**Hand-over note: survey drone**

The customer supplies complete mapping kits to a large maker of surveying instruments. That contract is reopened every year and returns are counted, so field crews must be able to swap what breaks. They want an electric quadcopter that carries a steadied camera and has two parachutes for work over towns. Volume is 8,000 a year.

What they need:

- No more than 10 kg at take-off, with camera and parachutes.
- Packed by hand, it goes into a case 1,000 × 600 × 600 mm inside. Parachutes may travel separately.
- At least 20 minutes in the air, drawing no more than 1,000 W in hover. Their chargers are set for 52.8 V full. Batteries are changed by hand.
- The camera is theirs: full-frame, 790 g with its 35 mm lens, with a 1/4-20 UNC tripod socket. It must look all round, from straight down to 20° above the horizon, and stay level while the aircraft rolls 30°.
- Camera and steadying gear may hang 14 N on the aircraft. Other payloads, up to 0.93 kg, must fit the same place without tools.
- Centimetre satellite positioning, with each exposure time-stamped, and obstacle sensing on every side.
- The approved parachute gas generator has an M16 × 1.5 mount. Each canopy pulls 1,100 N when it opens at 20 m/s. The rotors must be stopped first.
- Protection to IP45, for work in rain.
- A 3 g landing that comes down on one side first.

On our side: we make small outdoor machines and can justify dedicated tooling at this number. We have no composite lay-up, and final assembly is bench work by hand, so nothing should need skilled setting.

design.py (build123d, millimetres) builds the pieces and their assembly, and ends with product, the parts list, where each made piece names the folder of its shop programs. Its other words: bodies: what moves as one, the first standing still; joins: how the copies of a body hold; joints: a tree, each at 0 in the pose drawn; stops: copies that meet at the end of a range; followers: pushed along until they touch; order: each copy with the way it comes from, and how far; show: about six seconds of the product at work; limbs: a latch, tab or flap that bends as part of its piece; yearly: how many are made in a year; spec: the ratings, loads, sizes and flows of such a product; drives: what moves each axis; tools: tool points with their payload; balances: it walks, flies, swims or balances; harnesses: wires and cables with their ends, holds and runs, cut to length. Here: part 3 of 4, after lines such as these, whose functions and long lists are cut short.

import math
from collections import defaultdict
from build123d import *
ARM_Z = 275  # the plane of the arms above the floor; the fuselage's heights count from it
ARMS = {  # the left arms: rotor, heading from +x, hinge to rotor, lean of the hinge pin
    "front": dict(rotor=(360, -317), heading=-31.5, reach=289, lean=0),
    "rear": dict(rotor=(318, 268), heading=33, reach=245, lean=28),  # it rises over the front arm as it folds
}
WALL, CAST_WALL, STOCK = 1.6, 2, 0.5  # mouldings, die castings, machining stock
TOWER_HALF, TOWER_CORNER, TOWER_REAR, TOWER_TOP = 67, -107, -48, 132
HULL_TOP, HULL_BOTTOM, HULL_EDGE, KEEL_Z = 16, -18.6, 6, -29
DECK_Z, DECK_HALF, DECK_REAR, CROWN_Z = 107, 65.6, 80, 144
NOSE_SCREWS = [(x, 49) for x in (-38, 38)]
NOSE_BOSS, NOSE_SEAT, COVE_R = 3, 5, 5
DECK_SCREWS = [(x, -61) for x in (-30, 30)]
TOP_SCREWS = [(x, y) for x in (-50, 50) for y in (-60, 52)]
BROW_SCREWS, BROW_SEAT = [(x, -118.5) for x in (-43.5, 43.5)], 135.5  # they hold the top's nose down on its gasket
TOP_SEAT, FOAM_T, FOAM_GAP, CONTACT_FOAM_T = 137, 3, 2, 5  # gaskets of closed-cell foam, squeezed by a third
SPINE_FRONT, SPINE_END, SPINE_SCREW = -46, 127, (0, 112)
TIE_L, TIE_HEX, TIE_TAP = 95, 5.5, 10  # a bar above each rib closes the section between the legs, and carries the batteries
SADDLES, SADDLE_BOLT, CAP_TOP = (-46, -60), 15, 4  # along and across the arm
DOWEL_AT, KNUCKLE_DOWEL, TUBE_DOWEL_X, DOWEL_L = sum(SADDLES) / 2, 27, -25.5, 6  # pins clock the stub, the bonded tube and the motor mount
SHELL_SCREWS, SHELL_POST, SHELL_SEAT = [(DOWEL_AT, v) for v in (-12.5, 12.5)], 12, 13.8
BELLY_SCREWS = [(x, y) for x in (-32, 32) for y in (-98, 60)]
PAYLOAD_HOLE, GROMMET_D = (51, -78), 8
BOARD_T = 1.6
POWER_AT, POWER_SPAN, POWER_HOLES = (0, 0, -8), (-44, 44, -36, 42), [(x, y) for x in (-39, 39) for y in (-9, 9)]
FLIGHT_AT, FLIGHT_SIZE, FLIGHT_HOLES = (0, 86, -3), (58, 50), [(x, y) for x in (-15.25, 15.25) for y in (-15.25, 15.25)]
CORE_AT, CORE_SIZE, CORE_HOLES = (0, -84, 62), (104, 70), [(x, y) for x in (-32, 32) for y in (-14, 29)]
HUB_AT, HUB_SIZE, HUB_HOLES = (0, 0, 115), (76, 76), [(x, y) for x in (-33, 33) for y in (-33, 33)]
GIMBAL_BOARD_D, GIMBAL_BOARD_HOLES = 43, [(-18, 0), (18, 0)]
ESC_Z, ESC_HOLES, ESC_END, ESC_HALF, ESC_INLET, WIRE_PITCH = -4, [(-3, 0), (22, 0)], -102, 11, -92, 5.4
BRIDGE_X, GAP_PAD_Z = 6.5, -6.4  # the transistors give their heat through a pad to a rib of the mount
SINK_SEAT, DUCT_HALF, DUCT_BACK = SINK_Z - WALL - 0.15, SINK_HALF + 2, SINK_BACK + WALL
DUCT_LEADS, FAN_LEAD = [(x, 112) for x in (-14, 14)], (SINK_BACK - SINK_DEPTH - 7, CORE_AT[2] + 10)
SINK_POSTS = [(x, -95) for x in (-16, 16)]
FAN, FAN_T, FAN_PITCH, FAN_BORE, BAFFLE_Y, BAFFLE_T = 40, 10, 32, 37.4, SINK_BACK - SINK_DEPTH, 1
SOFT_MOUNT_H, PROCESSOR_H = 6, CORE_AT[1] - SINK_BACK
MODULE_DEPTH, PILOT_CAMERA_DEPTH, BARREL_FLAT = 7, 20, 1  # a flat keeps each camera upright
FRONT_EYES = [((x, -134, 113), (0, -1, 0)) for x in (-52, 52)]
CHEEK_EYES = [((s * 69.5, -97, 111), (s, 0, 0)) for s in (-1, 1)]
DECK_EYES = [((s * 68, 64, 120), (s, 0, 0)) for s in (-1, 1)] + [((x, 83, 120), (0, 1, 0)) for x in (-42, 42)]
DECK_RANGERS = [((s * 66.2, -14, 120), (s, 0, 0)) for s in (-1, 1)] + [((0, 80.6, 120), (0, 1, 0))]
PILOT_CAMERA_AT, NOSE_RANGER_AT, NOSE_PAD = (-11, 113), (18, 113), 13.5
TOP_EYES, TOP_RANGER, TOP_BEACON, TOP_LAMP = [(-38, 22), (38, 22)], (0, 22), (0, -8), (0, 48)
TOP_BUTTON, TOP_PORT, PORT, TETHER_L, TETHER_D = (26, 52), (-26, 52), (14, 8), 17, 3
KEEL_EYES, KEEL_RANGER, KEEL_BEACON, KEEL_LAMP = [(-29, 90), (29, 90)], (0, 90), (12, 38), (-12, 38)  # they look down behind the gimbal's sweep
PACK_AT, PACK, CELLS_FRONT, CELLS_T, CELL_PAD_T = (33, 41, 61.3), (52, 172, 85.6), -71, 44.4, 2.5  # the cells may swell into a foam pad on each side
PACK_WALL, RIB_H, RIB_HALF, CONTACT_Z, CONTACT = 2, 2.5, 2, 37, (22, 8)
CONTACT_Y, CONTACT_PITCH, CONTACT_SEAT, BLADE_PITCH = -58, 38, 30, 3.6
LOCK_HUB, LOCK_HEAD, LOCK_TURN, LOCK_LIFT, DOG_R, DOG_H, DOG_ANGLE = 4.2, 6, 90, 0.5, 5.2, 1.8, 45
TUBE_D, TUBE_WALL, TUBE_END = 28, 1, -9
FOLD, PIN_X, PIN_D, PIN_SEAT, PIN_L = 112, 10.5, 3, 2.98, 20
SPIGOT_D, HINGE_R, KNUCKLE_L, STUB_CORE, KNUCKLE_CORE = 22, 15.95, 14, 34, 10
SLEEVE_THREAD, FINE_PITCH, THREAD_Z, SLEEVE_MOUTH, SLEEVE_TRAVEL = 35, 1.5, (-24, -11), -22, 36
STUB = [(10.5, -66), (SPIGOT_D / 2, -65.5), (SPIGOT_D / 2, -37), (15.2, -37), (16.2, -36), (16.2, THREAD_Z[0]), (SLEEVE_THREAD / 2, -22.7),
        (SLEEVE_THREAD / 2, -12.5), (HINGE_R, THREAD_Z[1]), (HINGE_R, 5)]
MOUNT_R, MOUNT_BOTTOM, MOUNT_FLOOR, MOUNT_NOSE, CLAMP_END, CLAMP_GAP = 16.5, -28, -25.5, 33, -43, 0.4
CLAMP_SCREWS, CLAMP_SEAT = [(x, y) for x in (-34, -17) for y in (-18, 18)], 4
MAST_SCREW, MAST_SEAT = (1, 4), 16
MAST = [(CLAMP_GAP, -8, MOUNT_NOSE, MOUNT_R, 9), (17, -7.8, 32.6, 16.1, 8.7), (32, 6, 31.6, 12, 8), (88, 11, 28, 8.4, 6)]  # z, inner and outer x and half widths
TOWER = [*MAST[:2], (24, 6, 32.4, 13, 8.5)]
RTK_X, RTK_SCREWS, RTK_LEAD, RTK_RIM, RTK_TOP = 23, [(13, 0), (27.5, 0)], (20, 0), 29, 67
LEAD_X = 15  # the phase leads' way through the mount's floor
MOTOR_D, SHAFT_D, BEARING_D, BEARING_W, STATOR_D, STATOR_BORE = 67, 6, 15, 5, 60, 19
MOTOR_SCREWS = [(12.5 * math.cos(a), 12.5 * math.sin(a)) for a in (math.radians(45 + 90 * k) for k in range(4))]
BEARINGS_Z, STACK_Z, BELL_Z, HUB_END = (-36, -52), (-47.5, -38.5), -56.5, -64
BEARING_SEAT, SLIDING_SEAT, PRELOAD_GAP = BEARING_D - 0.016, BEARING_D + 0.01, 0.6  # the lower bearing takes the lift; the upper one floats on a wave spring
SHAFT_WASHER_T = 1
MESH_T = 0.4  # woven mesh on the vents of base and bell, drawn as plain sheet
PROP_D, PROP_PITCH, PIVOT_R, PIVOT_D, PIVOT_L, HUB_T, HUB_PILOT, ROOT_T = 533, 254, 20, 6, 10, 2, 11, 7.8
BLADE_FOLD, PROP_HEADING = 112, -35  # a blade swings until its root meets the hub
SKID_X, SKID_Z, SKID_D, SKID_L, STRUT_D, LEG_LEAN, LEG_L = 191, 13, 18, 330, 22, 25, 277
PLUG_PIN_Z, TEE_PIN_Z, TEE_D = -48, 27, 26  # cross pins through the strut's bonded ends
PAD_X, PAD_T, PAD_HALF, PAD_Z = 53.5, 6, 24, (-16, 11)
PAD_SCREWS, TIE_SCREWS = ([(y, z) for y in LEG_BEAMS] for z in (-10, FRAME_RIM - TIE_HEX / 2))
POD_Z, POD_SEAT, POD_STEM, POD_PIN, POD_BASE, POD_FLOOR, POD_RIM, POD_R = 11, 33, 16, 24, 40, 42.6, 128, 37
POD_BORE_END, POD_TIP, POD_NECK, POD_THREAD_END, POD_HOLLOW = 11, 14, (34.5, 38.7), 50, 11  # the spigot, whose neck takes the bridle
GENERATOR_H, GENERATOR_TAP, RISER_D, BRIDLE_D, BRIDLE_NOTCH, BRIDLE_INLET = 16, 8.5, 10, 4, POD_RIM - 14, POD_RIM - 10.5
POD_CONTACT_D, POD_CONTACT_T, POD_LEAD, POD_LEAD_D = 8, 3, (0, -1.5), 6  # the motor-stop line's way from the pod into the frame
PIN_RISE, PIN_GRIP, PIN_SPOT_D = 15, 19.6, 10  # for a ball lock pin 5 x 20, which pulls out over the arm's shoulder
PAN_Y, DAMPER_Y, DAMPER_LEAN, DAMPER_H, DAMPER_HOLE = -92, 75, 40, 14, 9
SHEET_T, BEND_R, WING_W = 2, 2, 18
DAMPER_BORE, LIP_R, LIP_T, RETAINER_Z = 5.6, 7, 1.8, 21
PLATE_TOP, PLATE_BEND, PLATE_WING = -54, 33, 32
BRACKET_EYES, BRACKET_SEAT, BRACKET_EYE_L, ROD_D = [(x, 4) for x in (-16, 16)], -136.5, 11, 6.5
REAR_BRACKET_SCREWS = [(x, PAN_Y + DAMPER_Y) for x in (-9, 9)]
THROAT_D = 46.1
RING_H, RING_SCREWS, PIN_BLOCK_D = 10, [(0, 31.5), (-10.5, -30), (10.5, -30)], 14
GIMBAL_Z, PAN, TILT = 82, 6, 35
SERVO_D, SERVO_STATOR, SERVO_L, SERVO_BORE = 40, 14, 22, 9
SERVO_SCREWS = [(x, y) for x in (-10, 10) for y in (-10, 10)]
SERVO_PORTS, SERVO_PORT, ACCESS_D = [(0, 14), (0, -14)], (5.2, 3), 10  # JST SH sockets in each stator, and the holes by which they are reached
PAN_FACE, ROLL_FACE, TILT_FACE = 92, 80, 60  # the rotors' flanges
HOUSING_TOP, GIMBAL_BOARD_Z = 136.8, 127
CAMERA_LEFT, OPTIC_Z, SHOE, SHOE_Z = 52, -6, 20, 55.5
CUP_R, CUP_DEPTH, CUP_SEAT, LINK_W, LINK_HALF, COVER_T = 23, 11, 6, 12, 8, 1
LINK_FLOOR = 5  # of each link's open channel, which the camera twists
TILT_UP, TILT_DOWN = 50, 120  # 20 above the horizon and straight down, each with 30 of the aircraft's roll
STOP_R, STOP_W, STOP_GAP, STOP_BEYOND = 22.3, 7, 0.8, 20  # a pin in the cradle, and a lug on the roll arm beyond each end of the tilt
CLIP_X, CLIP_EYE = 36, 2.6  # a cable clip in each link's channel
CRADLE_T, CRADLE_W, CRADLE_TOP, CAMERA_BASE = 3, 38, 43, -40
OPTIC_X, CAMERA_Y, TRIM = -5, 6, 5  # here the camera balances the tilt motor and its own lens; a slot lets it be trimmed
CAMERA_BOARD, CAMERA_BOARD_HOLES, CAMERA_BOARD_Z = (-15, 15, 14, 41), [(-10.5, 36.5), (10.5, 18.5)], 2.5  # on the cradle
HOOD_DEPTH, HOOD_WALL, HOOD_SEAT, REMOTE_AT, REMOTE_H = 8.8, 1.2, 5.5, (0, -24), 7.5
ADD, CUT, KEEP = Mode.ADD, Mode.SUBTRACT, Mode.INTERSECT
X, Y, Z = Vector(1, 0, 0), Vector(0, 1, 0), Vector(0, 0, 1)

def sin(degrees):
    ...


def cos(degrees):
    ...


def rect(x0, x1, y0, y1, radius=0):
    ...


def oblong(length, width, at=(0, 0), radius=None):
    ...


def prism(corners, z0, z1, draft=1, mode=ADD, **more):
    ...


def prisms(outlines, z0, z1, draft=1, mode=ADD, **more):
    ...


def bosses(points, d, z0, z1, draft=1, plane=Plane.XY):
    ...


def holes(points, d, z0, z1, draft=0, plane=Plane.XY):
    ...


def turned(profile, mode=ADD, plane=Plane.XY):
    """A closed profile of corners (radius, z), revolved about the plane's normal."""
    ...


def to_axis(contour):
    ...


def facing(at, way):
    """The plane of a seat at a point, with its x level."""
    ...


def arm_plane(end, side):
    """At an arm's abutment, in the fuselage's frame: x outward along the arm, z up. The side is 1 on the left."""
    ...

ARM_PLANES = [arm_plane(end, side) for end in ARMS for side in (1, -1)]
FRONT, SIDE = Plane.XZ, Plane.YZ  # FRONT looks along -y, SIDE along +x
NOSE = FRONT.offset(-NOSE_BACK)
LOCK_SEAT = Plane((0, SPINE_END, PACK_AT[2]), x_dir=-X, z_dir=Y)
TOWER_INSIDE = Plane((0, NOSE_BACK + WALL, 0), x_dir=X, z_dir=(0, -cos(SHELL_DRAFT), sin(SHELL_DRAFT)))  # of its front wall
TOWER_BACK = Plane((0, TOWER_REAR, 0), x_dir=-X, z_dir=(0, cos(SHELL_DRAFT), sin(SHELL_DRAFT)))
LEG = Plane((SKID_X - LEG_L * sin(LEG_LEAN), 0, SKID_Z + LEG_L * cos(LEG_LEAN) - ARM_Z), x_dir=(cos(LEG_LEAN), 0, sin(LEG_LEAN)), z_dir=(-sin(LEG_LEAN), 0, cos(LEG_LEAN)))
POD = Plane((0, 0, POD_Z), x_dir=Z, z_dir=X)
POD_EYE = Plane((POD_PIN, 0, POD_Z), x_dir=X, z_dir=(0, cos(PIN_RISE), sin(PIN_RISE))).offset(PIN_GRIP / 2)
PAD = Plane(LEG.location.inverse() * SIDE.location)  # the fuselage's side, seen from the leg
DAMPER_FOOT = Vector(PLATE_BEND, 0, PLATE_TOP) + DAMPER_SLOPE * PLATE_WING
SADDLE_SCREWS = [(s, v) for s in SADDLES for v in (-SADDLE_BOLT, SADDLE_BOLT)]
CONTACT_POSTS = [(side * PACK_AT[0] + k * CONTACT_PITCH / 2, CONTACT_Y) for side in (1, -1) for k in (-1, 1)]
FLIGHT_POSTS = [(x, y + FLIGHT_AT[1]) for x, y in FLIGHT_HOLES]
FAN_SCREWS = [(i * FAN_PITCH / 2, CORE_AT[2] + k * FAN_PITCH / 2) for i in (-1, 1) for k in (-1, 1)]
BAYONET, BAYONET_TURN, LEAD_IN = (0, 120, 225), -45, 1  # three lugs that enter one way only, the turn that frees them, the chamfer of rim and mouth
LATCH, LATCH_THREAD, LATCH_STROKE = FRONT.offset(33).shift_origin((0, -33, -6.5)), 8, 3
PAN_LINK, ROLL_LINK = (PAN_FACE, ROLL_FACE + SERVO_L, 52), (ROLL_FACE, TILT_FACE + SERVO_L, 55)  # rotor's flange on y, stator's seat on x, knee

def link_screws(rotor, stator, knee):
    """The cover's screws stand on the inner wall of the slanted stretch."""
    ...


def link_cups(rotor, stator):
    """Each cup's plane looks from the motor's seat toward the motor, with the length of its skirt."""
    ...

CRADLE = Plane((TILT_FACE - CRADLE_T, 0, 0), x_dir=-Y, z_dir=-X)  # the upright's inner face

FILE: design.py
def make_tie_bar():
    with BuildPart() as part:
        with BuildSketch():
            RegularPolygon(TIE_HEX / 2, 6, major_radius=False)
        extrude(amount=TIE_L / 2, both=True)
        for side in (-1, 1):
            holes([(0, 0)], 3, side * TIE_L / 2, side * (TIE_L / 2 - TIE_TAP))
    return part.part


def make_gas_generator():
    with BuildPart() as part:
        turned(to_axis([(14, 0), (24, 3), (24, GENERATOR_H)]))
        holes([(0, 0)], POD_STEM, 0, GENERATOR_TAP)
    return part.part


def make_parachute():
    with BuildPart() as part:
        turned(to_axis([(32.8, POD_FLOOR + 6, 5), (34.6, POD_RIM, 5)]))
        holes([(0, 0)], 48.4, POD_FLOOR, POD_FLOOR + GENERATOR_H)
        turned(rect(RISER_D / 2, RISER_D, BRIDLE_NOTCH, POD_RIM), CUT)  # the riser's loop stands in the middle
        prism(oblong(POD_R, BRIDLE_D + 0.8, ((POD_R + RISER_D) / 2 + 1, 0), 0), BRIDLE_NOTCH, POD_RIM, 0, CUT)
    return part.part


def make_bridle():
    """Hitched round the spigot's neck, it lies along the top of the can and goes in under the lid, where it is hitched to the canopy's riser"""
    neck, outside = sum(POD_NECK) / 2, POD_R + BRIDLE_D / 2
    with BuildPart() as part:
        with BuildLine(FRONT) as way:
            FilletPolyline(((POD_STEM + BRIDLE_D) / 2, neck), (outside - 6, POD_BASE + 2.3), (outside - 1.5, POD_BASE + 8), (outside, BRIDLE_INLET), ((RISER_D + BRIDLE_D) / 2, BRIDLE_INLET), radius=3)
        with BuildSketch(Plane(way.line @ 0, z_dir=way.line % 0)):
            Circle(BRIDLE_D / 2)
        sweep()
        for d, z in ((POD_STEM, neck), (RISER_D, BRIDLE_INLET)):
            turned(oblong(4.6, BRIDLE_D + 0.2, (d / 2 + 2.3, z), 1.6), plane=Plane.XY.rotated((0, 0, 180)))
    return part.part


def make_soft_mount():
    with BuildPart() as part:
        turned(to_axis([(1.5, -4.5), (1.5, 0), (3.2, 0), (3.2, SOFT_MOUNT_H)]))
        holes([(0, 0)], 3, SOFT_MOUNT_H, SOFT_MOUNT_H - 4.2)
    return part.part


def make_grommet(cable):
    """Its skin is pierced, and stretched round the cable."""
    with BuildPart() as part:
        turned([(2.5, -1.8), (6, -1.8), (6, 0), (GROMMET_D / 2, 0), (GROMMET_D / 2, WALL), (6, WALL), (6, WALL + 1.7), (2.5, WALL + 1.7),
                (2.5, 1.2), (cable / 2, 1.2), (cable / 2, 0.4), (2.5, 0.4)])
    return part.part


def make_arm_grommet():
    mouth = STUB[0][1]
    with BuildPart() as part:
        turned([(2.5, mouth - 1.5), (10.5, mouth - 1.5), (10.5, mouth), (8.7, mouth), (8.5, mouth + 7.5), (2.5, mouth + 7.5)])
    return part.part


def make_cable_clip():
    with BuildPart() as part:
        prism(oblong(4, 5.4, radius=0.5), 0, 5, 0)
        holes([(0, CLIP_EYE)], 2.3, -2, 2, plane=SIDE)
        prism(oblong(4, 0.9, radius=0), CLIP_EYE, 5, 0, CUT)
    return part.part


def make_servo_half(z0, z1, face):
    """Stator or rotor of a gimbal motor; z runs from the stator's seat to the rotor's flange."""
    with BuildPart() as part:
        turned([(SERVO_BORE / 2, z0), (SERVO_D / 2, z0, 0.8), (SERVO_D / 2, z1, 0.8), (SERVO_BORE / 2, z1)])
        holes(SERVO_SCREWS, 3, face, face + (5.5 if face == z0 else -5.5))
        if face == z0:
            prisms([oblong(*SERVO_PORT, at, 0) for at in SERVO_PORTS], 0, 2.5, 0, CUT)
    return part.part


def make_camera():
    """Around the tilt axis, looking along -y."""
    left, right, top = OPTIC_X + CAMERA_LEFT, OPTIC_X - 72, CAMERA_BASE + 70
    with BuildPart() as part:
        prism(rect(right, left, -20, 24, 9), CAMERA_BASE, top, 0, edge=5)
        prism(rect(right + 0.5, right + 33, -46, 0, 13), CAMERA_BASE, top - 4, 0, edge=8)  # grip
        prism(rect(OPTIC_X - 25, OPTIC_X + 25, -23, 26, 9), top - 6, top + 22, 17, edge=2)  # viewfinder
        prism(oblong(SHOE, SHOE, (OPTIC_X, 0), 2), top + 21, SHOE_Z + 3.5, 0, edge=1)  # the adapter in the hot shoe reports each exposure
        prism(oblong(4, 4.4, (0, SHOE_Z), 0), OPTIC_X + SHOE / 2, OPTIC_X + SHOE / 2 - 3, 0, CUT, plane=SIDE)
        prism(oblong(1.85, 6.9, REMOTE_AT, 0), left, left - 5.5, 0, CUT, plane=SIDE)  # remote terminal, USB Micro-B
        prism(oblong(34, 24, (OPTIC_X, top + 8), 7), -15, -35, 0, edge=2, plane=FRONT)  # eyecup
        prism(oblong(76, 50, (OPTIC_X + 8, CAMERA_BASE + 30), 2), -20, -27, 0, plane=FRONT)  # screen
        bosses([(OPTIC_X - 36, 4)], 20, top - 1, top + 10, 3)
        bosses([(OPTIC_X - 61, 12)], 17, top - 3, top + 6, 3)
        bosses([(right + 17, -31)], 13, top - 6, top - 0.5, 8)
        bosses([(OPTIC_X, OPTIC_Z)], 62, 15, 25, 0, FRONT)  # lens mount
        holes([(OPTIC_X, OPTIC_Z)], THROAT_D, 25, 23, plane=FRONT)
        holes([(OPTIC_X, OPTIC_Z)], THROAT_D + 3.4, 23, 20.8, plane=FRONT)
        holes([(OPTIC_X, 0)], 6.35, CAMERA_BASE, CAMERA_BASE + 6.5)  # 1/4-20 UNC
    return part.part


def make_remote_plug():
    with BuildPart() as part:
        prism(oblong(14, 11, (-2, 0), 2), 0, REMOTE_H, 0, edge=1)
        prism(oblong(1.8, 6.85, radius=0), 0, -5.4, 0)
    return part.part


def make_camera_lens():
    spigot = THROAT_D / 2 - 0.05
    with BuildPart() as part:
        turned([(0, -4), (spigot + 1.5, -4), (spigot + 1.5, -2), (spigot, -2), (spigot, 0),
                (29, 0), (29, 6), (30.5, 7), (30.5, 21), (29.5, 22), (29.5, 27), (28, 29), (22, 30), (20, 37), (16.5, 37), (14, 30), (8, 31.5, 12), (0, 31.5)])
    return part.part


# Layout: each copy is placed, given its body and put at its step of the assembly. Every screw in metal gets medium thread locker.

PLACES, BODIES = defaultdict(list), defaultdict(list, frame=[])
JOINS, JOINTS, LIMBS, STOPS, DRIVES, ORDER = [], [], [], [], [], []
HULL_AT, FLIP = Pos(0, 0, ARM_Z), Rot(180, 0, 0)


def spot(place, *point):
    """A point of a placed frame, in the product's frame."""
    return [round(v, 3) for v in (place * Pos(*point)).position]


def aim(place, way):
    return [round(v, 6) for v in (place * Pos(*way)).position - place.position]


def fit(steps, piece, place, body="frame", way=Z, travel=30, join=None, **more):
    """Adds a copy that comes from way, in its own frame, and returns its name."""
    PLACES[piece].append(place)
    copy = f"{piece}-{len(PLACES[piece])}"
    BODIES[body].append(copy)
    if join:
        JOINS.append([copy, *join])
    if way is None:  # it comes with the copy before it
        steps[-1]["put"].append(copy)
    else:
        steps.append({"put": [copy], "from": aim(place, way), "travel": travel, **more} if steps else {"put": [copy]})
    return copy


def fasten(steps, piece, place, points, z, body="frame", below=False, travel=30):
    """Screws or spacers at points of a frame, all in one step."""
    return [fit(steps, piece, place * Pos(*at, z) * (FLIP if below else Pos()), body, None if k else Z, travel) for k, at in enumerate(points)]


def bring(steps, name, group, way, travel, **more):
    steps += [{"group": name, "steps": group}, {"put": ["@" + name], "from": list(way), "travel": travel, **more}]


def joint(name, kind, on, moves, place, **more):
    JOINTS.append({"name": name, "type": kind, "on": on, "moves": moves, "at": spot(place, 0, 0, 0), "axis": aim(place, Z), **more})


def lay_motor(tip, arm, rotor):
    steps, bell = [], []
    base = fit(steps, "Motor base", tip, arm)
    fit(steps, "Base mesh", tip * Pos(0, 0, MOUNT_BOTTOM - 2.2 - MESH_T), arm, -Z, join=(base, "glue"))
    for z, way in zip(BEARINGS_Z, (Z, -Z)):
        if way.Z < 0:
            fit(steps, "Bearing spacer", tip * Pos(0, 0, z + BEARING_W), rotor, way)
        else:
            fit(steps, "Bearing spring", tip * Pos(0, 0, z - PRELOAD_GAP - 0.1), arm)
        fit(steps, "Bearing outer ring", tip * Pos(0, 0, z), arm, way, join=(base, "press") if way.Z < 0 else None)
        fit(steps, "Bearing inner ring", tip * Pos(0, 0, z), rotor, None)
    stator = fit(steps, "Stator", tip, arm, -Z, join=(base, "glue"))
    fit(steps, "Winding", tip, arm, None)
    hub = fit(bell, "Motor bell", Pos(tip.position) * Rot(0, 0, PROP_HEADING), rotor)
    fit(bell, "Bell mesh", Pos(tip.position) * Rot(0, 0, PROP_HEADING) * Pos(0, 0, BELL_Z + 2.5), rotor, join=(hub, "glue"))
    shaft = fit(bell, "Motor shaft", tip, rotor, -Z, 40, (hub, "press"))
    magnets = fit(bell, "Magnet ring", tip, rotor, join=(hub, "glue"))
    bring(steps, rotor + " bell", bell, -Z, 40)
    fit(steps, "Washer M3", tip * Pos(0, 0, BEARINGS_Z[0] + BEARING_W), rotor)
    fit(steps, "Button screw M3x6", tip * Pos(0, 0, BEARINGS_Z[0] + BEARING_W + SHAFT_WASHER_T), rotor, join=(shaft, "glue"))  # thread locker
    joint(rotor, "hinge", arm, rotor, tip * Pos(0, 0, STACK_Z[1]))
    DRIVES.append({"joint": rotor, "by": [stator, magnets], "rated": 0.9, "peak": 1.6, "speed": 30000, "brake": False})  # 0.073 N m an ampere; 40 N of thrust takes 1.15 N m at 4300 rpm
    return steps


def lay_tip(tip, arm, rotor):
    steps = []
    mount = fit(steps, "Motor mount", tip, arm)
    bring(steps, rotor + " motor", lay_motor(tip, arm, rotor), -Z, 20)
    fasten(steps, "Button screw M3x8", tip, MOTOR_SCREWS, MOUNT_FLOOR, arm, travel=50)
    fit(steps, "Cable bush", tip * Pos(LEAD_X, 0, MOUNT_BOTTOM), arm, join=(mount, "glue"))
    fit(steps, "Gap pad", tip * Pos(BRIDGE_X - 0.5, 0, GAP_PAD_Z), arm, join=(mount, "glue"))
    board = fit(steps, "Speed controller", tip * Pos(0, 0, ESC_Z), arm)
    fasten(steps, "Screw M2x5", tip, ESC_HOLES, ESC_Z + BOARD_T, arm)
    fit(steps, "Board steady", tip * SIDE.offset(ESC_END).location, arm, -Z, join=(board, "glue"))
    return steps, mount


ANTENNA = Plane((MAST[2][1] + WALL, 0, MAST[2][0]), x_dir=Y, z_dir=(MAST[3][1] - MAST[2][1], 0, MAST[3][0] - WALL - MAST[2][0])).location * Pos(0, -0.4, 1)  # on the mast's inner wall


def lay_aerial(end, tip, arm):
    steps = []
    if end == "front":
        mast = fit(steps, "Radio mast", tip, arm)
        fit(steps, "Radio antenna", tip * ANTENNA, arm, -Z, 100, (mast, "glue"))
        return steps
    fit(steps, "RTK tower", tip, arm)
    dish = fit(steps, "Radome dish", tip * Pos(RTK_X, 0, 0), arm)
    fasten(steps, "Tapping screw 2.2x6.5", tip, RTK_SCREWS, TOWER[-1][0] + WALL, arm)
    fit(steps, "RTK antenna", tip * Pos(RTK_X, 0, RTK_RIM + 1), arm, join=(dish, "glue"))
    fit(steps, "Radome", tip * Pos(RTK_X, 0, 0), arm, Z, 45, (dish, "weld"))
    return steps


def arm_frames(end, side):
    """The hinge's frame, whose x points to the side that the arm folds to, and the tip's."""
    root, toward = HULL_AT * arm_plane(end, side).location, side if end == "front" else -side
    lean = ARMS[end]["lean"]
    return root * Plane((0, 0, 0), x_dir=(0, toward * cos(lean), sin(lean)), z_dir=X).location, root * Pos(ARMS[end]["reach"], 0, 0)


SIDES = {1: "left", -1: "right"}
CORNERS = [(end, side) for end in ARMS for side in SIDES]
POD_OUT, PIN_OUT, PIN_CLEAR = 420, 40, 24.3
STOWED = {"front": 75, "rear": 15}  # the heading of a left arm's folded blades, from the arm's own


def stowed(end, side):
    """What is moved before an arm folds: sleeve undone, blades side by side."""
    name = f"{end} {SIDES[side]}"
    heading = 90 + side * (ARMS[end]["heading"] + STOWED[end] * (-1 if end == "front" else 1) - 90)
    turn = (heading - 90 - PROP_HEADING + 180) % 360 - 180
    return {f"{name} sleeve": SLEEVE_TRAVEL / FINE_PITCH * 360, f"{name} rotor": turn, f"{name} blade 1": 90, f"{name} blade 2": -90}

def lay_arm(end, side):
    name, (hinge, tip), steps = f"{end} {SIDES[side]}", arm_frames(end, side), []
    arm, sleeve, pin = name + " arm", name + " sleeve", hinge * Pos(PIN_X, 0, 0) * Rot(-90, 0, 0)
    stub = fit(steps, "Hinge stub", hinge)
    knuckle = fit(steps, "Knuckle", hinge * FLIP, arm, -Z)
    fit(steps, "Hinge pin", pin * Pos(0, 0, -PIN_L / 2), arm, join=(knuckle, "press"))
    fit(steps, "Lock sleeve", hinge, sleeve, travel=80)
    tube = fit(steps, f"{end.title()} arm tube", tip, arm, X, 45, (knuckle, "glue"))
    fit(steps, "Dowel", tip * Pos(KNUCKLE_DOWEL - ARMS[end]["reach"], 0, TUBE_D / 2 - 0.1 - DOWEL_L), arm, join=(knuckle, "press"))
    group, mount = lay_tip(tip, arm, name + " rotor")
    bring(steps, name + " tip", group, aim(tip, X), 110)
    JOINS.append([mount, tube, "clamp"])
    fit(steps, "Tip seal", tip, arm)
    cap = fit(steps, "Clamp cap", tip, arm, join=(tube, "clamp"))
    fasten(steps, "Screw M3x10", tip, CLAMP_SCREWS, CLAMP_SEAT, arm)
    fit(steps, "Dowel", tip * Pos(TUBE_DOWEL_X, 0, MOUNT_R - 0.2 - DOWEL_L), arm, join=(cap, "press"))
    fit(steps, "Front lamp lens" if end == "front" else "Rear lamp lens", tip * SIDE.location, arm, Z, 15, (mount, "glue"))
    bring(steps, name + " aerial", lay_aerial(end, tip, arm), Z, 30)
    for turn in (0, 180):
        fit(steps, "Button screw M2.5x5", tip * Pos(MAST_SCREW[0], 0, MAST_SCREW[1]) * Rot(90 + turn, 0, 0) * Pos(0, 0, MAST_SEAT), arm)
    fit(steps, "Stub seal", hinge * Pos(0, 0, STUB[2][1] - 1.5), way=-Z, travel=35, join=(stub, "glue"))
    fit(steps, "Arm grommet", hinge, way=-Z, travel=15, join=(stub, "press"))
    after = {f"{SIDES[side]} pod pin": PIN_CLEAR, f"{SIDES[side]} pod": POD_OUT, **stowed("front", side), **stowed("rear", side)}
    after |= {f"rear {SIDES[side]} fold": FOLD} if end == "front" else {}
    # Open, the sleeve draws knuckle and stub together; folded, the arm is held only by the transport case
    joint(name + " fold", "hinge", "frame", arm, pin, range=[0, FOLD], after=after, holds_by=[knuckle, stub])
    # Its thread is on the stub and lets go after 7 turns; it then slides along the arm
    joint(sleeve, "screw", arm, sleeve, hinge, pitch=FINE_PITCH, range=[0, after[sleeve]], comes_out=True)
    STOPS.extend({"joint": name + " fold", "at": at, "between": [knuckle, stub]} for at in (0, FOLD))
    return steps, stub


def lay_propeller(end, side):
    name, top = f"{end} {SIDES[side]}", BELL_Z - HUB_T
    hub, rotor = Pos(arm_frames(end, side)[1].position) * Rot(0, 0, PROP_HEADING), name + " rotor"
    fit(ORDER, "Hub plate", hub * Pos(0, 0, top), rotor, -Z)
    for k in (1, 2):
        pivot, body = hub * Rot(0, 0, 180 * (k - 1)) * Pos(PIVOT_R, 0, top), f"{name} blade {k}"
        root = pivot * Pos(0, 0, -1.6 - ROOT_T / 2)
        fit(ORDER, "Pivot sleeve", pivot * FLIP, rotor)
        fit(ORDER, "Thrust washer", pivot * FLIP, rotor)
        blade = fit(ORDER, "Blade CW" if (end == "front") == (side > 0) else "Blade CCW", root, body, -Z)
        spring = fit(ORDER, "Blade spring", pivot * Pos(0, 0, -PIVOT_L), rotor, -Z)
        joint(body, "hinge", rotor, body, root, range=[-BLADE_FOLD, BLADE_FOLD], holds_by=[spring, blade])
    fit(ORDER, "Hub plate", hub * Pos(0, 0, top - PIVOT_L - HUB_T), rotor, -Z)
    fasten(ORDER, "Button screw M4x20", hub, [(-PIVOT_R, 0), (PIVOT_R, 0)], top - PIVOT_L - HUB_T, rotor, below=True)


def leg_frame(side):
    return HULL_AT * Rot(0, 0, 90 - 90 * side) * LEG.location


def lay_leg(side):
    head, steps = leg_frame(side), []
    foot = head * Pos(0, 0, -LEG_L)
    tee = fit(steps, "Tee", foot)
    skid = fit(steps, "Skid", foot * FRONT.location * Pos(0, 0, -SKID_L / 2), travel=200, join=(tee, "glue"))
    for turn in (90, -90):
        fit(steps, "Skid cap", foot * Rot(turn, 0, 0) * Pos(0, 0, SKID_L / 2), join=(skid, "press"))
    strut = fit(steps, "Strut", head, travel=40, join=(tee, "glue"))
    fit(steps, "Tee pin", foot * FRONT.location * Pos(0, TEE_PIN_Z, -TEE_D / 2), join=(tee, "press"))
    fit(steps, "Leg collar", head)
    plug = fit(steps, "Leg plug", head, travel=50, join=(strut, "glue"))
    fit(steps, "Plug pin", head * FRONT.location * Pos(0, PLUG_PIN_Z, -STRUT_D / 2), join=(plug, "press"))
    bring(ORDER, SIDES[side] + " leg", steps, aim(head, -Z), 50)


def lay_pod(side, socket):
    pod, name, steps = leg_frame(side) * POD.location * Rot(0, 0, PIN_RISE), SIDES[side] + " pod", []
    spigot = fit(steps, "Pod spigot", pod, name)
    can = fit(steps, "Pod can", pod, name)
    fit(steps, "Gas generator", pod * Pos(0, 0, POD_FLOOR), name, Z, 100)
    fit(steps, "Pod contact", pod * Pos(0, 0, POD_TIP), name, -Z, join=(spigot, "glue"))
    canopy = fit(steps, "Parachute", pod, name, Z, 90)
    bridle = fit(steps, "Bridle", pod, name, join=(spigot, "tie"))
    steps[-1] = {"put": [bridle], "in_place": "tied"}
    JOINS.append([bridle, canopy, "tie"])
    fit(steps, "Pod lid", pod, name, join=(can, "snap"))
    bring(ORDER, name, steps, aim(pod, Z), 40)
    eye = leg_frame(side) * POD_EYE.location
    pin = fit(ORDER, "Pod pin", eye, name + " pin", travel=PIN_OUT)
    # Two balls, not drawn, keep the pin in until its button is pressed
    joint(name + " pin", "slide", "frame", name + " pin", eye, range=[0, PIN_OUT], comes_out=True)
    joint(name, "slide", "frame", name, pod * Pos(0, 0, POD_PIN), range=[0, POD_OUT], comes_out=True, after={name + " pin": PIN_CLEAR}, holds_by=[pin, spigot])
    STOPS.extend({"joint": slide, "at": 0, "between": [copy, socket]} for slide, copy in ((name, spigot), (name + " pin", pin)))


def lay_battery(side):
    pack, name, steps = HULL_AT * Pos(side * PACK_AT[0], *PACK_AT[1:]) * SIDE.location, SIDES[side] + " battery", []
    case = fit(steps, "Battery case", pack, name)
    pad = fit(steps, "Cell pad", pack * Pos(0, 0, WALL - PACK[0] / 2), name, Z, 40, (case, "glue"))
    cells = fit(steps, "Cell pack", pack, name, Z, 40, (pad, "glue"))
    fit(steps, "Cell pad", pack * Pos(0, 0, CELLS_T / 2), name, join=(cells, "glue"))
    plug = fit(steps, "Battery plug", HULL_AT * Pos(side * PACK_AT[0], PACK_AT[1] - PACK[1] / 2, CONTACT_Z) * FRONT.location, name, X)
    fit(steps, "Battery lid", pack, name, Z, 40, (case, "weld"))
    bring(ORDER, name, steps, Y, 200)
    joint(name, "slide", "frame", name, pack * Rot(0, 90, 0), range=[0, 200], comes_out=True, after={"battery lock.turn": LOCK_TURN})
    STOPS.append({"joint": name, "at": 0, "between": [plug, plug.replace("Battery plug", "Contact block")]})


SENSORS = defaultdict(list)  # by the cover that carries them


def lay_sensors(steps, cover, piece, seats):
    for seat in seats:
        place = HULL_AT * (seat if isinstance(seat, Location) else facing(*seat).location)
        SENSORS[cover].append((fit(steps, piece, place, join=(cover, "glue")), place))


def lay_belly():
    steps, down = [], lambda points: [((*at, KEEL_Z), -Z) for at in points]
    belly = fit(steps, "Belly cover", HULL_AT)
    for piece, points in (("Stereo camera", KEEL_EYES), ("Infrared ranger", [KEEL_RANGER]), ("Beacon", [KEEL_BEACON]), ("Auxiliary lamp", [KEEL_LAMP])):
        lay_sensors(steps, belly, piece, down(points))
    fit(steps, "Grommet", HULL_AT * Pos(*PAYLOAD_HOLE, HULL_BOTTOM), way=-Z, travel=15)
    fit(steps, "Belly gasket", HULL_AT * Pos(0, 0, HULL_BOTTOM + WALL), join=(belly, "glue"))
    bring(ORDER, "belly", steps, -Z, 40)
    fasten(ORDER, "Button screw M3x8", HULL_AT, BELLY_SCREWS, KEEL_Z, below=True)


CORE = HULL_AT * Plane(CORE_AT, x_dir=-X, z_dir=Y).location


def lay_avionics():
    fit(ORDER, "Power board", HULL_AT * Pos(POWER_AT), travel=50)
    fasten(ORDER, "Screw M2.5x6", HULL_AT, POWER_HOLES, POWER_AT[2] + BOARD_T)
    for at in TIE_SCREWS:
        fit(ORDER, "Tie bar", HULL_AT * SIDE.location * Pos(*at), way=Y)
    for side in SIDES:
        fasten(ORDER, "Screw M3x20", leg_frame(side) * PAD.location, TIE_SCREWS, PAD_X + PAD_T)
    fasten(ORDER, "Soft mount", HULL_AT, FLIGHT_POSTS, FLIGHT_AT[2] - SOFT_MOUNT_H)
    fit(ORDER, "Flight controller", HULL_AT * Pos(FLIGHT_AT))
    fasten(ORDER, "Button screw M3x5", HULL_AT, FLIGHT_POSTS, FLIGHT_AT[2] + BOARD_T)
    for side in SIDES:
        fit(ORDER, "Contact block", HULL_AT * Pos(side * PACK_AT[0], CONTACT_Y, CONTACT_SEAT))
    fasten(ORDER, "Screw M2.5x8", HULL_AT, CONTACT_POSTS, CONTACT_SEAT + 3)
    steps, core, fan = [], [], HULL_AT * Pos(0, BAFFLE_Y - BAFFLE_T, CORE_AT[2]) * FRONT.location
    duct = fit(steps, "Air duct", HULL_AT)
    for place in (*(Pos(x, DUCT_BACK, z) * FRONT.location for x, z in DUCT_LEADS), Pos(-DUCT_HALF - 0.2, *FAN_LEAD) * SIDE.location):
        fit(steps, "Lead grommet", HULL_AT * place, way=-Z, travel=15)
    fit(steps, "Heat sink", HULL_AT, way=-Y, travel=50, join=(duct, "glue"))  # sealant round the processor's window
    fit(steps, "Air baffle", HULL_AT * FRONT.offset(-BAFFLE_Y).location, travel=40)
    fit(steps, "Fan", fan, travel=40)
    fit(steps, "Fan rotor", fan, "fan", None)
    joint("fan", "hinge", "frame", "fan", fan)
    fasten(steps, "Button screw M3x16", HULL_AT * FRONT.location, FAN_SCREWS, BAFFLE_T - BAFFLE_Y + FAN_T)
    board = fit(core, "Core board", CORE)
    fit(core, "Vision processor", CORE * FLIP, join=(board, "solder"))  # one package for processor, memory and radios
    bring(steps, "core board", core, Y, 20)
    fasten(steps, "Screw M2.5x10", CORE, CORE_HOLES, BOARD_T)
    bring(ORDER, "core", steps, Z, 30)
    fasten(ORDER, "Screw M3x10", HULL_AT, SINK_POSTS, SINK_SEAT - 3, below=True, travel=75)


def lay_shell():
    steps = []
    shell = fit(steps, "Body shell", HULL_AT)
    lay_sensors(steps, shell, "Stereo camera", FRONT_EYES + CHEEK_EYES)
    fit(steps, "Duct gasket", HULL_AT * TOWER_INSIDE.offset(-FOAM_T).location, way=Y, travel=110, join=(shell, "glue"))
    for side in SIDES:
        fit(steps, "Contact gasket", HULL_AT * TOWER_BACK.location * Pos(-side * PACK_AT[0], CONTACT_Z), travel=180, join=(shell, "glue"))
    bay = fit(steps, "Battery bay", HULL_AT, travel=120)
    fasten(steps, "Tapping screw 2.9x9.5", HULL_AT, DECK_SCREWS, DECK_Z + WALL, travel=45)
    fasten(steps, "Tapping screw 2.9x9.5", HULL_AT, [SPINE_SCREW], HULL_TOP - WALL, below=True)
    lay_sensors(steps, bay, "Stereo camera", DECK_EYES)
    lay_sensors(steps, bay, "Infrared ranger", DECK_RANGERS)
    fit(steps, "Sensor hub", HULL_AT * Pos(HUB_AT))
    fasten(steps, "Tapping screw 2.2x6.5", HULL_AT, HUB_HOLES, HUB_AT[2] + BOARD_T)
    fit(steps, "Insert M3", LOCK, join=(bay, "press"))  # knurled, and melted in
    bring(ORDER, "shell", steps, Z, 120)
    for plane in ARM_PLANES:
        fasten(ORDER, "Button screw M3x8", HULL_AT * plane.location, SHELL_SCREWS, SHELL_SEAT)
    nose, place = [], HULL_AT * NOSE.location
    cover = fit(nose, "Nose cover", place)
    lay_sensors(nose, cover, "Pilot camera", [NOSE.location * Pos(*PILOT_CAMERA_AT, NOSE_PAD)])
    lay_sensors(nose, cover, "Infrared ranger", [NOSE.location * Pos(*NOSE_RANGER_AT, NOSE_PAD) * Rot(0, 0, 90)])
    bring(ORDER, "nose", nose, -Y, 30)
    fasten(ORDER, "Tapping screw 2.2x6.5", place, NOSE_SCREWS, NOSE_SEAT)
    top, up = [], lambda points: [((*at, CROWN_Z), Z) for at in points]
    cover = fit(top, "Top cover", HULL_AT)
    for piece, points in (("Stereo camera", TOP_EYES), ("Infrared ranger", [TOP_RANGER]), ("Beacon", [TOP_BEACON]), ("Auxiliary lamp", [TOP_LAMP]), ("Power button", [TOP_BUTTON]), ("Service port", [TOP_PORT])):
        lay_sensors(top, cover, piece, up(points))
    fit(ORDER, "Top gasket", HULL_AT * Pos(0, 0, TOWER_TOP))
    bring(ORDER, "top", top, Z, 30)
    fasten(ORDER, "Tapping screw 2.9x9.5", HULL_AT, TOP_SCREWS, TOP_SEAT)
    fasten(ORDER, "Tapping screw 2.9x9.5", HULL_AT, BROW_SCREWS, BROW_SEAT)
    port = HULL_AT * Pos(*TOP_PORT, CROWN_Z + 0.8)
    cap = fit(ORDER, "Port cap", port, join=(cover, "snap"))
    LIMBS.append({"name": "port cap", "of": cap, "box": [[-PORT[0], -PORT[1], -6], [PORT[0], TETHER_L - 4, 3]], "at": spot(port, 0, TETHER_L - 4, 0.45), "axis": [-1, 0, 0], "range": [0, 110]})


PLATE = HULL_AT * Pos(0, PAN_Y, PLATE_TOP)
LOCK = HULL_AT * LOCK_SEAT.location
GIMBAL = Pos(0, PAN_Y, GIMBAL_Z)
PANNED = GIMBAL * Rot(0, 0, PAN)
TILTED = PANNED * Rot(TILT, 0, 0)
CAMERA_AT = TILTED * Pos(0, CAMERA_Y, 0)


def lay_mount():
    steps = []
    plate = fit(steps, "Damper plate", PLATE)
    fit(steps, "Payload ring", PLATE * Pos(0, 0, -SHEET_T), way=-Z)
    fasten(steps, "Screw M2.5x8", PLATE, RING_SCREWS, 0)
    fit(steps, "Payload contacts", PLATE, join=(plate, "glue"))
    feet = [HULL_AT * Pos(0, PAN_Y + y, 0) * Rot(0, 0, turn) * Pos(DAMPER_FOOT) * Rot(0, DAMPER_LEAN, 0) for y in (-DAMPER_Y, DAMPER_Y) for turn in (0, 180)]
    for foot in feet:
        fit(steps, "Damper", foot, travel=15)
    fit(steps, "Rear bracket", HULL_AT * Pos(0, PAN_Y + DAMPER_Y, KEEL_Z))
    fit(steps, "Front bracket", HULL_AT)
    for k, foot in enumerate(feet, 1):
        pin = fit(steps, "Damper pin", foot, way=-Z, travel=36, join=(f"Damper-{k}", "press"))
        fit(steps, "Pin retainer", foot * Pos(0, 0, RETAINER_Z), travel=12, join=(pin, "press"))
    bring(ORDER, "mount", steps, -Y, 200)
    fasten(ORDER, "Screw M3x10", HULL_AT, REAR_BRACKET_SCREWS, KEEL_Z - SHEET_T, below=True)
    fasten(ORDER, "Button screw M3x16", HULL_AT * FRONT.location, BRACKET_EYES, BRACKET_EYE_L - BRACKET_SEAT)


def lay_servo(steps, name, seat, on, limits):
    stator = fit(steps, "Gimbal stator", seat, on)
    rotor = fit(steps, "Gimbal rotor", seat, name, None)
    joint(name, "hinge", on, name, seat * Pos(0, 0, SERVO_STATOR), range=limits)
    DRIVES.append({"joint": name, "by": [stator, rotor], "rated": 0.25, "peak": 0.5, "speed": 180, "brake": False})
    return stator, rotor


def lay_link(piece, place, sizes, body, motor, limits):
    """A gimbal link with the next axis's motor in its cup."""
    steps, seat = [], place * link_cups(*sizes[:2])[1][0].location
    link = fit(steps, piece, place, body)
    fit(steps, "Cable clip", place * Pos(CLIP_X, sizes[0] - 5.5, LINK_FLOOR - LINK_HALF), body, join=(link, "glue"))
    lay_servo(steps, motor, seat, body, limits)
    fasten(steps, "Screw M3x10", seat, SERVO_SCREWS, -CUP_SEAT, body, below=True)
    return steps


def lay_gimbal():
    steps, seat = [], GIMBAL * Pos(0, 0, PAN_FACE + SERVO_L) * FLIP
    fit(steps, "Pan housing", GIMBAL)
    stator, rotor = lay_servo(steps, "pan", seat, "frame", [PAN - 320, PAN + 320])
    fasten(steps, "Button screw M3x6", seat, SERVO_SCREWS, -CAST_WALL, below=True, travel=35)
    fit(steps, "Slip ring", seat, way=-Z, travel=50, join=(stator, "glue"))
    fit(steps, "Slip ring rotor", seat, "pan", None, join=(rotor, "glue"))
    fit(steps, "Gimbal board", GIMBAL * Pos(0, 0, GIMBAL_BOARD_Z))
    fasten(steps, "Screw M2x5", GIMBAL, GIMBAL_BOARD_HOLES, GIMBAL_BOARD_Z + BOARD_T)
    links = (("Pan arm", PANNED * SIDE.location, PAN_LINK, "pan", "roll", [-45, 45]), ("Roll arm", PANNED, ROLL_LINK, "roll", "tilt", [TILT - TILT_DOWN, TILT + TILT_UP]))
    for piece, place, sizes, body, motor, limits in links:
        bring(steps, piece.lower(), lay_link(piece, place, sizes, body, motor, limits), aim(place, -Y), 20)
        fasten(steps, "Screw M3x10", place * link_cups(*sizes[:2])[0][0].location, SERVO_SCREWS, -CUP_SEAT, body, below=True)
    pinned, upright = [], TILTED * CRADLE.location
    cradle = fit(pinned, "Camera cradle", TILTED, "tilt")
    fit(pinned, "Dowel", upright * Pos(0, -STOP_R, 0) * FLIP, "tilt", join=(cradle, "press"))
    bring(steps, "cradle", pinned, aim(TILTED, -X), 20)
    fasten(steps, "Button screw M3x8", TILTED * SIDE.location, SERVO_SCREWS, TILT_FACE - CRADLE_T, "tilt", below=True)
    PLACES["Gimbal rotor"][0] *= Rot(0, 0, -PAN)  # the flanges turn with what they carry
    PLACES["Gimbal rotor"][2] *= Rot(0, 0, -TILT)
    fasten(steps, "Board spacer", upright, CAMERA_BOARD_HOLES, 0, "tilt")
    fit(steps, "Camera board", upright * Pos(0, 0, CAMERA_BOARD_Z), "tilt")
    fit(steps, "Camera board cover", upright, "tilt")
    fasten(steps, "Screw M2x8", upright, CAMERA_BOARD_HOLES, HOOD_SEAT, "tilt")
    for piece, place, sizes, body, _, _ in links:
        for at in SERVO_PORTS:
            fit(steps, "Blanking plug", place * link_cups(*sizes[:2])[1][0].location * Pos(*at, 0.35 - CUP_DEPTH), body, -Z, 10, (piece + "-1", "press"))
        fit(steps, piece + " cover", place * Pos(0, 0, LINK_HALF), body, travel=20)
        fasten(steps, "Screw M2x5", place, link_screws(*sizes), LINK_HALF + COVER_T, body, travel=20)
    unit = []
    camera = fit(unit, "Camera", CAMERA_AT, "tilt")
    fit(unit, "Camera lens", CAMERA_AT * Pos(OPTIC_X, -25, OPTIC_Z) * FRONT.location, "tilt", None)
    fit(unit, "Remote plug", CAMERA_AT * SIDE.location * Pos(*REMOTE_AT, OPTIC_X + CAMERA_LEFT), "tilt", join=(camera, "press"))
    bring(steps, "camera", unit, aim(TILTED, -Y), 70)
    fasten(steps, "Camera screw", CAMERA_AT, [(OPTIC_X, 0)], CAMERA_BASE - CRADLE_T, "tilt", below=True, travel=15)
    bring(ORDER, "gimbal", steps, -Z, 12, turn={"at": spot(GIMBAL, 0, 0, 0), "axis": [0, 0, 1], "angle": BAYONET_TURN})
    latch = PLATE * Pos(0, 0, -SHEET_T) * LATCH.location
    barrel = fit(ORDER, "Latch body", latch, travel=15)
    pin = fit(ORDER, "Latch pin", latch, "gimbal release", None)
    # The spring in its barrel drives the pin into the housing as the lugs meet their stops; its button is pulled, not pressed
    joint("gimbal release", "slide", "frame", "gimbal release", latch, range=[0, LATCH_STROKE], holds_by=[pin, barrel])
    STOPS.extend({"joint": "gimbal release", "at": at, "between": [pin, barrel]} for at in (0, LATCH_STROKE))


def lay_out():
    frame = fit(ORDER, "Frame", HULL_AT)
    for end, side in CORNERS:
        steps, stub = lay_arm(end, side)
        root = HULL_AT * arm_plane(end, side).location
        bring(ORDER, f"{end} {SIDES[side]} arm", steps, Z, 40)
        JOINS.append([stub, frame, "clamp"])
        cap = fit(ORDER, "Stub cap", root, join=(stub, "clamp"))
        fit(ORDER, "Dowel", root * Pos(DOWEL_AT, 0, SPIGOT_D / 2 + 2.2 - DOWEL_L), join=(cap, "press"))
        fasten(ORDER, "Screw M3x10", root, SADDLE_SCREWS, CAP_TOP)
    sockets = {}
    for side in SIDES:
        sockets[side] = fit(ORDER, "Leg socket", leg_frame(side), way=PAD.z_dir)
        fasten(ORDER, "Screw M3x12", leg_frame(side) * PAD.location, PAD_SCREWS, PAD_X + PAD_T)
        fit(ORDER, "Socket contact", leg_frame(side) * POD.offset(POD_BORE_END).location, join=(sockets[side], "glue"))
    lay_avionics()
    lay_belly()
    lay_shell()
    lay_mount()
    for side in SIDES:
        lay_leg(side)
    lay_gimbal()
    for corner in CORNERS:
        lay_propeller(*corner)
    for side in SIDES:
        lay_pod(side, sockets[side])
        lay_battery(side)
    lock = fit(ORDER, "Battery lock", LOCK, "battery lock")
    spring = fit(ORDER, "Lock spring", LOCK * Pos(0, 0, LOCK_HUB - 0.2))
    fit(ORDER, "Shoulder screw", LOCK * Pos(0, 0, LOCK_HEAD))
    joint("battery lock", "turn-slide", "frame", "battery lock", LOCK, range={"turn": [0, LOCK_TURN], "slide": [0, LOCK_LIFT + 0.1]}, holds_by=[spring, lock])
    STOPS.extend({"joint": "battery lock.turn", "at": at, "between": [lock, "Battery bay-1"]} for at in (0, LOCK_TURN))


lay_out()


LAMPS = {"J8": "+5VL BEACON", "J9": "+5VL LAMP"}
SOCKETS = {  # each board's connectors, with their nets from pin 1 on
    "Power board": {
        **{f"J{k}": f"GND PACK{k}" for k in (1, 2)}, **{f"J{k + 2}": f"WAKE PACK_SDA{k} PACK_SCL{k}" for k in (1, 2)}, **{f"J6{k}": "DEPLOY GND" for k in (1, 2)},
        **{f"J1{k}": "GND VBAT" for k in range(1, 5)}, **{f"J2{k}": f"DRIVE{k} GND TELEMETRY" for k in range(1, 5)},
        "J5": "+5VF +5VF GND GND MOTOR1 MOTOR2 MOTOR3 MOTOR4 TELEMETRY VSENSE CANH CANL PACK_SDA PACK_SCL ARMED",
        "J6": "+12V +12V GND GND GND CANH CANL SDA1 SCL1 WAKE SYNC EYE1_DM EYE1_DP EYE2_DM EYE2_DP",
        "J7": "+13V6 GND CANH CANL", **LAMPS},
    "Speed controller": {"J1": "GND VBAT", "J2": "DRIVE GND TELEMETRY", "J3": "U V W"},
    "Flight controller": {"J1": "AERIAL1 GND", "J2": "AERIAL2 GND"},
    "Core board": {"J1": "AERIAL1 GND", "J2": "AERIAL2 GND", "J3": "+12VF FAN", "J4": "+5VS PILOT_DM PILOT_DP GND",
                   "J5": "+5V +5V GND GND HUB_DM HUB_DP SDA SCL WAKE PORT_DM PORT_DP PORT_VBUS SYNC"},
    "Sensor hub": {"J1": "WAKE GND", "J2": "PORT_VBUS PORT_DM PORT_DP GND", **LAMPS},
    "Gimbal board": {"J1": "+13V6 GND CANH CANL", "J2": "SERVO GND CANH CANL", "J3": "SERVO GND CANH CANL"},
    "Camera board": {"J1": "SERVO GND CANH CANL", "J2": "EXPOSED GND", "J3": "FOCUS SHUTTER GND"},
}
LINKS = [("Power board", "Flight controller", "J5"), ("Power board", "Core board", "J6"), ("Core board", "Sensor hub", "J5")]
EYES = {"Power board": (1, 2), "Core board": (3, 4, 5, 6), "Sensor hub": range(7, 13)}  # camera n plugs into J(30 + n)
RANGERS = {"Power board": (1,), "Core board": (5,), "Sensor hub": (2, 3, 4, 6)}  # ranger n into J(50 + n)
for first, second, ref in LINKS:
    SOCKETS[second][ref] = SOCKETS[first][ref]
for board in EYES:
    SOCKETS[board] |= {f"J{30 + n}": f"+5VS EYE{n}_DM EYE{n}_DP GND SYNC" for n in EYES[board]} | {f"J{50 + n}": f"+5VS SDA{n} SCL{n} GND" for n in RANGERS[board]}

# Rails. VBAT: two packs, 52.8 V, 19 A each, through ideal diodes to four speed controllers, 9 A each (5 A in hover, 13 A at full thrust).
#        ARMED switches in a reverse diode across each, by which braking current returns to the packs: the bus stays under 55 V.
#        Three converters, each behind its own fuse. 13.6 V 2 A: gimbal.  12 V 2 A: core board, and from it 5 V for the sensors.
#        +5VF 0.4 A: flight controller alone, from a 100 V converter, backed by the sensors' 5 V through a diode.  Gimbal, fan, sensors (+5VS) and lamps (+5VL) have branch fuses.
# Rotor motors: three phase leads from the speed controller, which takes DShot from the flight controller through the power board's gates and the arm's harness.
# Pods: they have their own cells. Either pulls DEPLOY low 0.3 s before both fire; that shuts the four gates, and the speed controllers brake the rotors.
# Gimbal motors: driver and encoder inside, on one CAN chain through spring pins and slip ring. It ends at the camera board, whose inertial unit steadies the camera;
#        that board releases the shutter by the remote terminal, and stamps the hot shoe's pulse with the RTK time that the flight controller sends.
# Cameras: USB, exposed together by SYNC. Each ranger and each pack: an I2C branch of its own. The button wakes the packs, or opens their switches, which cuts the drives.
HARNESSES, CLOSED = [], "@nose"  # the last step before the top goes on
FINE, COLOURS = "AWG28 silicone", ("white", "green", "yellow", "blue")


def hull(*point):
    return spot(HULL_AT, *point)


def socket(board, ref, copy=1, **more):
    return {"board": f"{board}-{copy}", "ref": ref, **more}


def end(copy, by, place, at, out, row=X, **more):
    return {"on": copy, "by": by, "at": spot(place, *at), "out": aim(place, out), "row": aim(place, row), **more}


def nets_at(plug):
    return SOCKETS[plug["board"].rsplit("-", 1)[0]][plug["ref"]].split() if "board" in plug else []


def wires(ends, a, b, size=FINE, amps=0.1, nets=""):
    """Pin to pin; the supply and its return carry the amps."""
    first = nets.split() or nets_at(ends[a])
    for pin, (net, other) in enumerate(zip(first, nets_at(ends[b]) or first), 1):
        colour = "black" if net in ("GND", "BEACON", "LAMP", "FAN") else "red" if net[0] == "+" or net in ("VBAT", "PACK1", "PACK2", "SERVO") else None
        yield [net if net == other else f"{net}>{other}", f"{a}.{pin}", f"{b}.{pin}", f"{size} {colour or COLOURS[pin % 4]}", amps if colour or net in "UVW" else 0.02]


def lead(name, after, a, way, b, size=FINE, amps=0.1, nets="", cover="twisted", **holds):
    ends, run = {"a": a, "b": b}, ["a", *way, "b"]
    HARNESSES.append({"name": name, "after": after, "ends": ends, "holds": holds, "runs": [{"via": run, "cover": cover} if cover else run], "wires": list(wires(ends, "a", "b", size, amps, nets))})


def wire_arm(k, place, side):
    name, (hinge, tip), front = f"{place} {SIDES[side]}", arm_frames(place, side), place == "front"
    inside, pair = {"after": "@core"}, {"by": "U.FL", "body": name + " arm", "at": spot(tip, 3, 5, 4)}
    ends = {"power": socket("Power board", f"J1{k}", **inside), "signal": socket("Power board", f"J2{k}", **inside),
            "radio": socket("Core board" if front else "Flight controller", f"J{2 - k % 2}", exit=[0, 0, -1] if front else [0, -1, 0], **inside),
            "supply": socket("Speed controller", "J1", k, out=[0, 0, 1]), "command": socket("Speed controller", "J2", k, out=[0, 0, 1]),
            "aerial": {**pair, "out": aim(tip, -Y), "exit": aim(tip, -X), "mates": f"{name} aerial.b"}}
    holds = {"root": {"by": f"Arm grommet-{k}", "at": spot(hinge, 0, 0, STUB[0][1] + 3), "along": aim(hinge, Z)},
             "tip": {"at": spot(tip, ESC_INLET - 26, 0, 4), "along": aim(tip, X)},
             "fork": {"at": hull(side * 42, -121, 0), "along": [-side * 0.7, 0.7, 0]} if front else {"at": hull(side * 44, 88, 1), "along": [-side * 0.6, -0.8, 0]}}
    if front:
        inboard = [hull(side * 32, -98, -3), hull(side * 23, -60, -4)]
        branches = [[85, *inboard, "power"], [100, hull(side * 29, -98, -7), hull(side * 8, -70, -7), "signal"], [70, hull(side * 40, -95, 3), hull(side * 44, -81, 16), "radio"]]
    else:
        branches = [[40, "power"], [55, hull(side * 33, 62, -6), "signal"], [50, hull(side * 36, 76, 5), hull(side * 25, 82, 5), "radio"]]
    slack = [spot(hinge, x, 0, z) for x, z in ((-2, -20), (-2, 30), (7, 70), (-7, 100))]  # it lies in the tube until the arm folds
    runs = [*(["fork", *branch] for branch in branches), ["fork", 23 if front else 21, "root"], {"via": ["root", ARMS[place]["reach"] + ESC_INLET + 52, *slack, "tip"], "cover": "braid"},
            ["tip", 31, "supply"], ["tip", 25, "command"], ["tip", 125, spot(tip, -85, 7, 5), spot(tip, -20, 7.5, 4), "aerial"]]
    HARNESSES.append({"name": name + " arm", "after": f"Board steady-{k}", "ends": ends, "holds": holds, "runs": runs,
                      "wires": [*wires(ends, "power", "supply", "AWG18 silicone", 9), *wires(ends, "signal", "command")],
                      "cables": [{"kind": "coax", "d": 1.13, "from": "radio", "to": "aerial", "amps": 0.05}]})
    aerial = end(f"Radio antenna-{k}", "lead", tip * ANTENNA, (0, -0.6, 0), -Z) if front else end(f"RTK antenna-{k - 2}", "lead", tip, (*RTK_LEAD, RTK_RIM + 1), -Z)
    coil = [spot(tip, *at) for at in ((16, -3, 14), (6, -9, 12), (-3, 0, 12), (6, 9, 11), (20, 4, 9), (20, -7, 6), (26, 0, 4), (16, 6, 4))]
    HARNESSES.append({"name": name + " aerial", "after": f"@{name} aerial", "runs": [["a", 130 if front else 125, *coil, "b"]],
                      "ends": {"a": aerial, "b": {**pair, "out": aim(tip, Y), "exit": aim(tip, X), "mates": f"{name} arm.aerial"}},
                      "cables": [{"kind": "coax", "d": 1.13, "from": "a", "to": "b", "amps": 0.05}]})
    lead(name + " motor", f"Speed controller-{k}", socket("Speed controller", "J3", k, out=[0, 0, -1]), [33],
         end(f"Winding-{k}", "lead", tip, (LEAD_X, 0, STACK_Z[1] + 1.6), Z, Y, pitch=3), "AWG18 silicone", 12, cover="sleeve")


def wire_battery(k, side):
    """Both packs and both bays have one pin order: power on the outer blades, data on the three between."""
    x, name = side * PACK_AT[0], SIDES[side]

    def tags(piece, by, y, z, out, blades):
        return end(f"{piece}-{k}", by, HULL_AT, (x, y, z), out, -X, pitch=blades * BLADE_PITCH)

    plug, cells = PACK_AT[1] - PACK[1] / 2 + 5, PACK_AT[1] + CELLS_FRONT
    lead(name + " pack", f"Battery plug-{k}", tags("Battery plug", "solder", plug, CONTACT_Z, Y, 4), [9], tags("Cell pack", "lead", cells, CONTACT_Z, -Y, 4), "AWG14 silicone", 19, f"GND PACK{k}", None)
    lead(name + " pack data", f"Battery plug-{k}", tags("Battery plug", "solder", plug, CONTACT_Z + 3, Y, 1), [38], tags("Cell pack", "lead", cells, PACK_AT[2] + 10, -Y, 1),
         nets=SOCKETS["Power board"][f"J{k + 2}"])
    lead(name + " feed", "Contact block-2", socket("Power board", f"J{k}"), [38], tags("Contact block", "solder", CONTACT_Y - 3, CONTACT_SEAT, -Z, 4), "AWG14 silicone", 19, cover=None)
    lead(name + " feed data", "Contact block-2", socket("Power board", f"J{k + 2}"), [80, hull(side * 41, -19, 12), hull(side * 41, -46, 11)],
         tags("Contact block", "solder", CONTACT_Y + 3, CONTACT_SEAT, -Z, 1))


def wire_pod(k, side):
    pod, seat = PLACES["Pod spigot"][k - 1], PLACES["Socket contact"][k - 1]
    lead(f"{SIDES[side]} pod", f"Pod contact-{k}", end(f"Gas generator-{k}", "lead", pod, (0, 0, POD_FLOOR + GENERATOR_TAP), -Z, Y), [35, spot(pod, POD_HOLLOW / 2 - 1.3, 0, POD_PIN)],  # clear of the pin
         end(f"Pod contact-{k}", "solder", pod, (3.5, 0, POD_TIP + POD_CONTACT_T), Z, Y, pitch=1.5), "AWG30 silicone", 0.02, "DEPLOY GND")
    lead(f"{SIDES[side]} motor stop", "Contact block-2", socket("Power board", f"J6{k}"), [85, hull(side * 38, -10, 3), hull(side * 46, *POD_LEAD), hull(side * 64, *POD_LEAD)],
         end(f"Socket contact-{k}", "lead", seat, (0, 0, -POD_CONTACT_T), -Z, Y), "AWG30 silicone", 0.02, cover="sleeve")


def sensor_way(cover, copy, place):
    """Leads on belly and top are long enough to plug in with the cover held off; their slack lies in a loop."""
    x, y, _ = place.position
    if "Belly" in cover:
        return [60, hull(x * 1.8, 55, -19)] if y < 60 else [85, hull(x * 0.7 or 5, 44, -20), hull(x * 0.3 or -5, 66, -20)]
    if "Top" in cover:
        return [80] if y > 30 else [65, hull(x * 1.4 or -8, 10 if y > 0 else -28, 129)]
    if y < -100:  # round the air duct
        return [78, hull(x * 0.85, DUCT_BACK, 112), hull(x * 0.65, DUCT_BACK + 5.5, 110)]
    return [60] if y > 60 and "camera" in copy else [40]


def duct_wall(k):
    place = PLACES["Lead grommet"][k - 1]
    return {"by": f"Lead grommet-{k}", "at": spot(place, 0, 0, WALL / 2), "along": aim(place, Z)}

def wire_sensors():
    boards = {f"Stereo camera-{n}": (board, f"J{30 + n}") for board in EYES for n in EYES[board]} | {f"Infrared ranger-{n}": (board, f"J{50 + n}") for board in RANGERS for n in RANGERS[board]}
    boards |= {f"{lamp}-{n}": (board, ref) for n, board in ((1, "Power board"), (2, "Sensor hub")) for lamp, ref in (("Beacon", "J8"), ("Auxiliary lamp", "J9"))}
    boards |= {"Pilot camera-1": ("Core board", "J4"), "Power button-1": ("Sensor hub", "J1"), "Service port-1": ("Sensor hub", "J2")}
    for cover, sensors in SENSORS.items():
        for copy, place in sensors:
            depth, grommet, inside = (PILOT_CAMERA_DEPTH, 1, 45) if "Pilot" in copy else (MODULE_DEPTH, 2, 58)
            way, holds = ([18, "wall", inside], {"wall": duct_wall(grommet)}) if "Nose" in cover else (sensor_way(cover, copy, place), {})
            lead(copy.lower() + " lead", "@core" if "Belly" in cover else CLOSED, socket(*boards[copy], keyed="label " + boards[copy][1]), way,
                 end(copy, "lead", place, (0, 0, -depth), -Z), "AWG30 silicone", 0.4 if boards[copy][1] in "J8 J9" else 0.1, **holds)


def wire_fuselage():
    lead("controller link", "@core", socket("Power board", "J5"), [33], socket("Flight controller", "J5"), amps=0.2, cover=None)
    lead("core link", "@core", socket("Power board", "J6"), [65, hull(0, -50, -8), hull(-2, -66, 4)], socket("Core board", "J6"), amps=0.8)
    lead("hub link", CLOSED, socket("Core board", "J5"), [60], socket("Sensor hub", "J5"), amps=0.75)
    lead("fan lead", "@core board", socket("Core board", "J3"), [25, "wall", 17], end("Fan-1", "lead", HULL_AT, (-FAN / 2, *FAN_LEAD), -X, Z), wall=duct_wall(3))
    lead("payload cable", "@belly", socket("Power board", "J7"), [110, hull(5, -38, 9), hull(4, -60, 4), hull(25, -72, 2), "g", 75, hull(40, -88, -49)],
         end("Payload contacts-1", "solder", PLATE, (9.3, 0, 3), X, Y, after="@mount", pitch=1.8), "AWG24 silicone", 1.5, cover="braid", g={"by": "Grommet-1", "at": hull(*PAYLOAD_HOLE, HULL_BOTTOM + WALL / 2), "along": [0, 0, 1]})
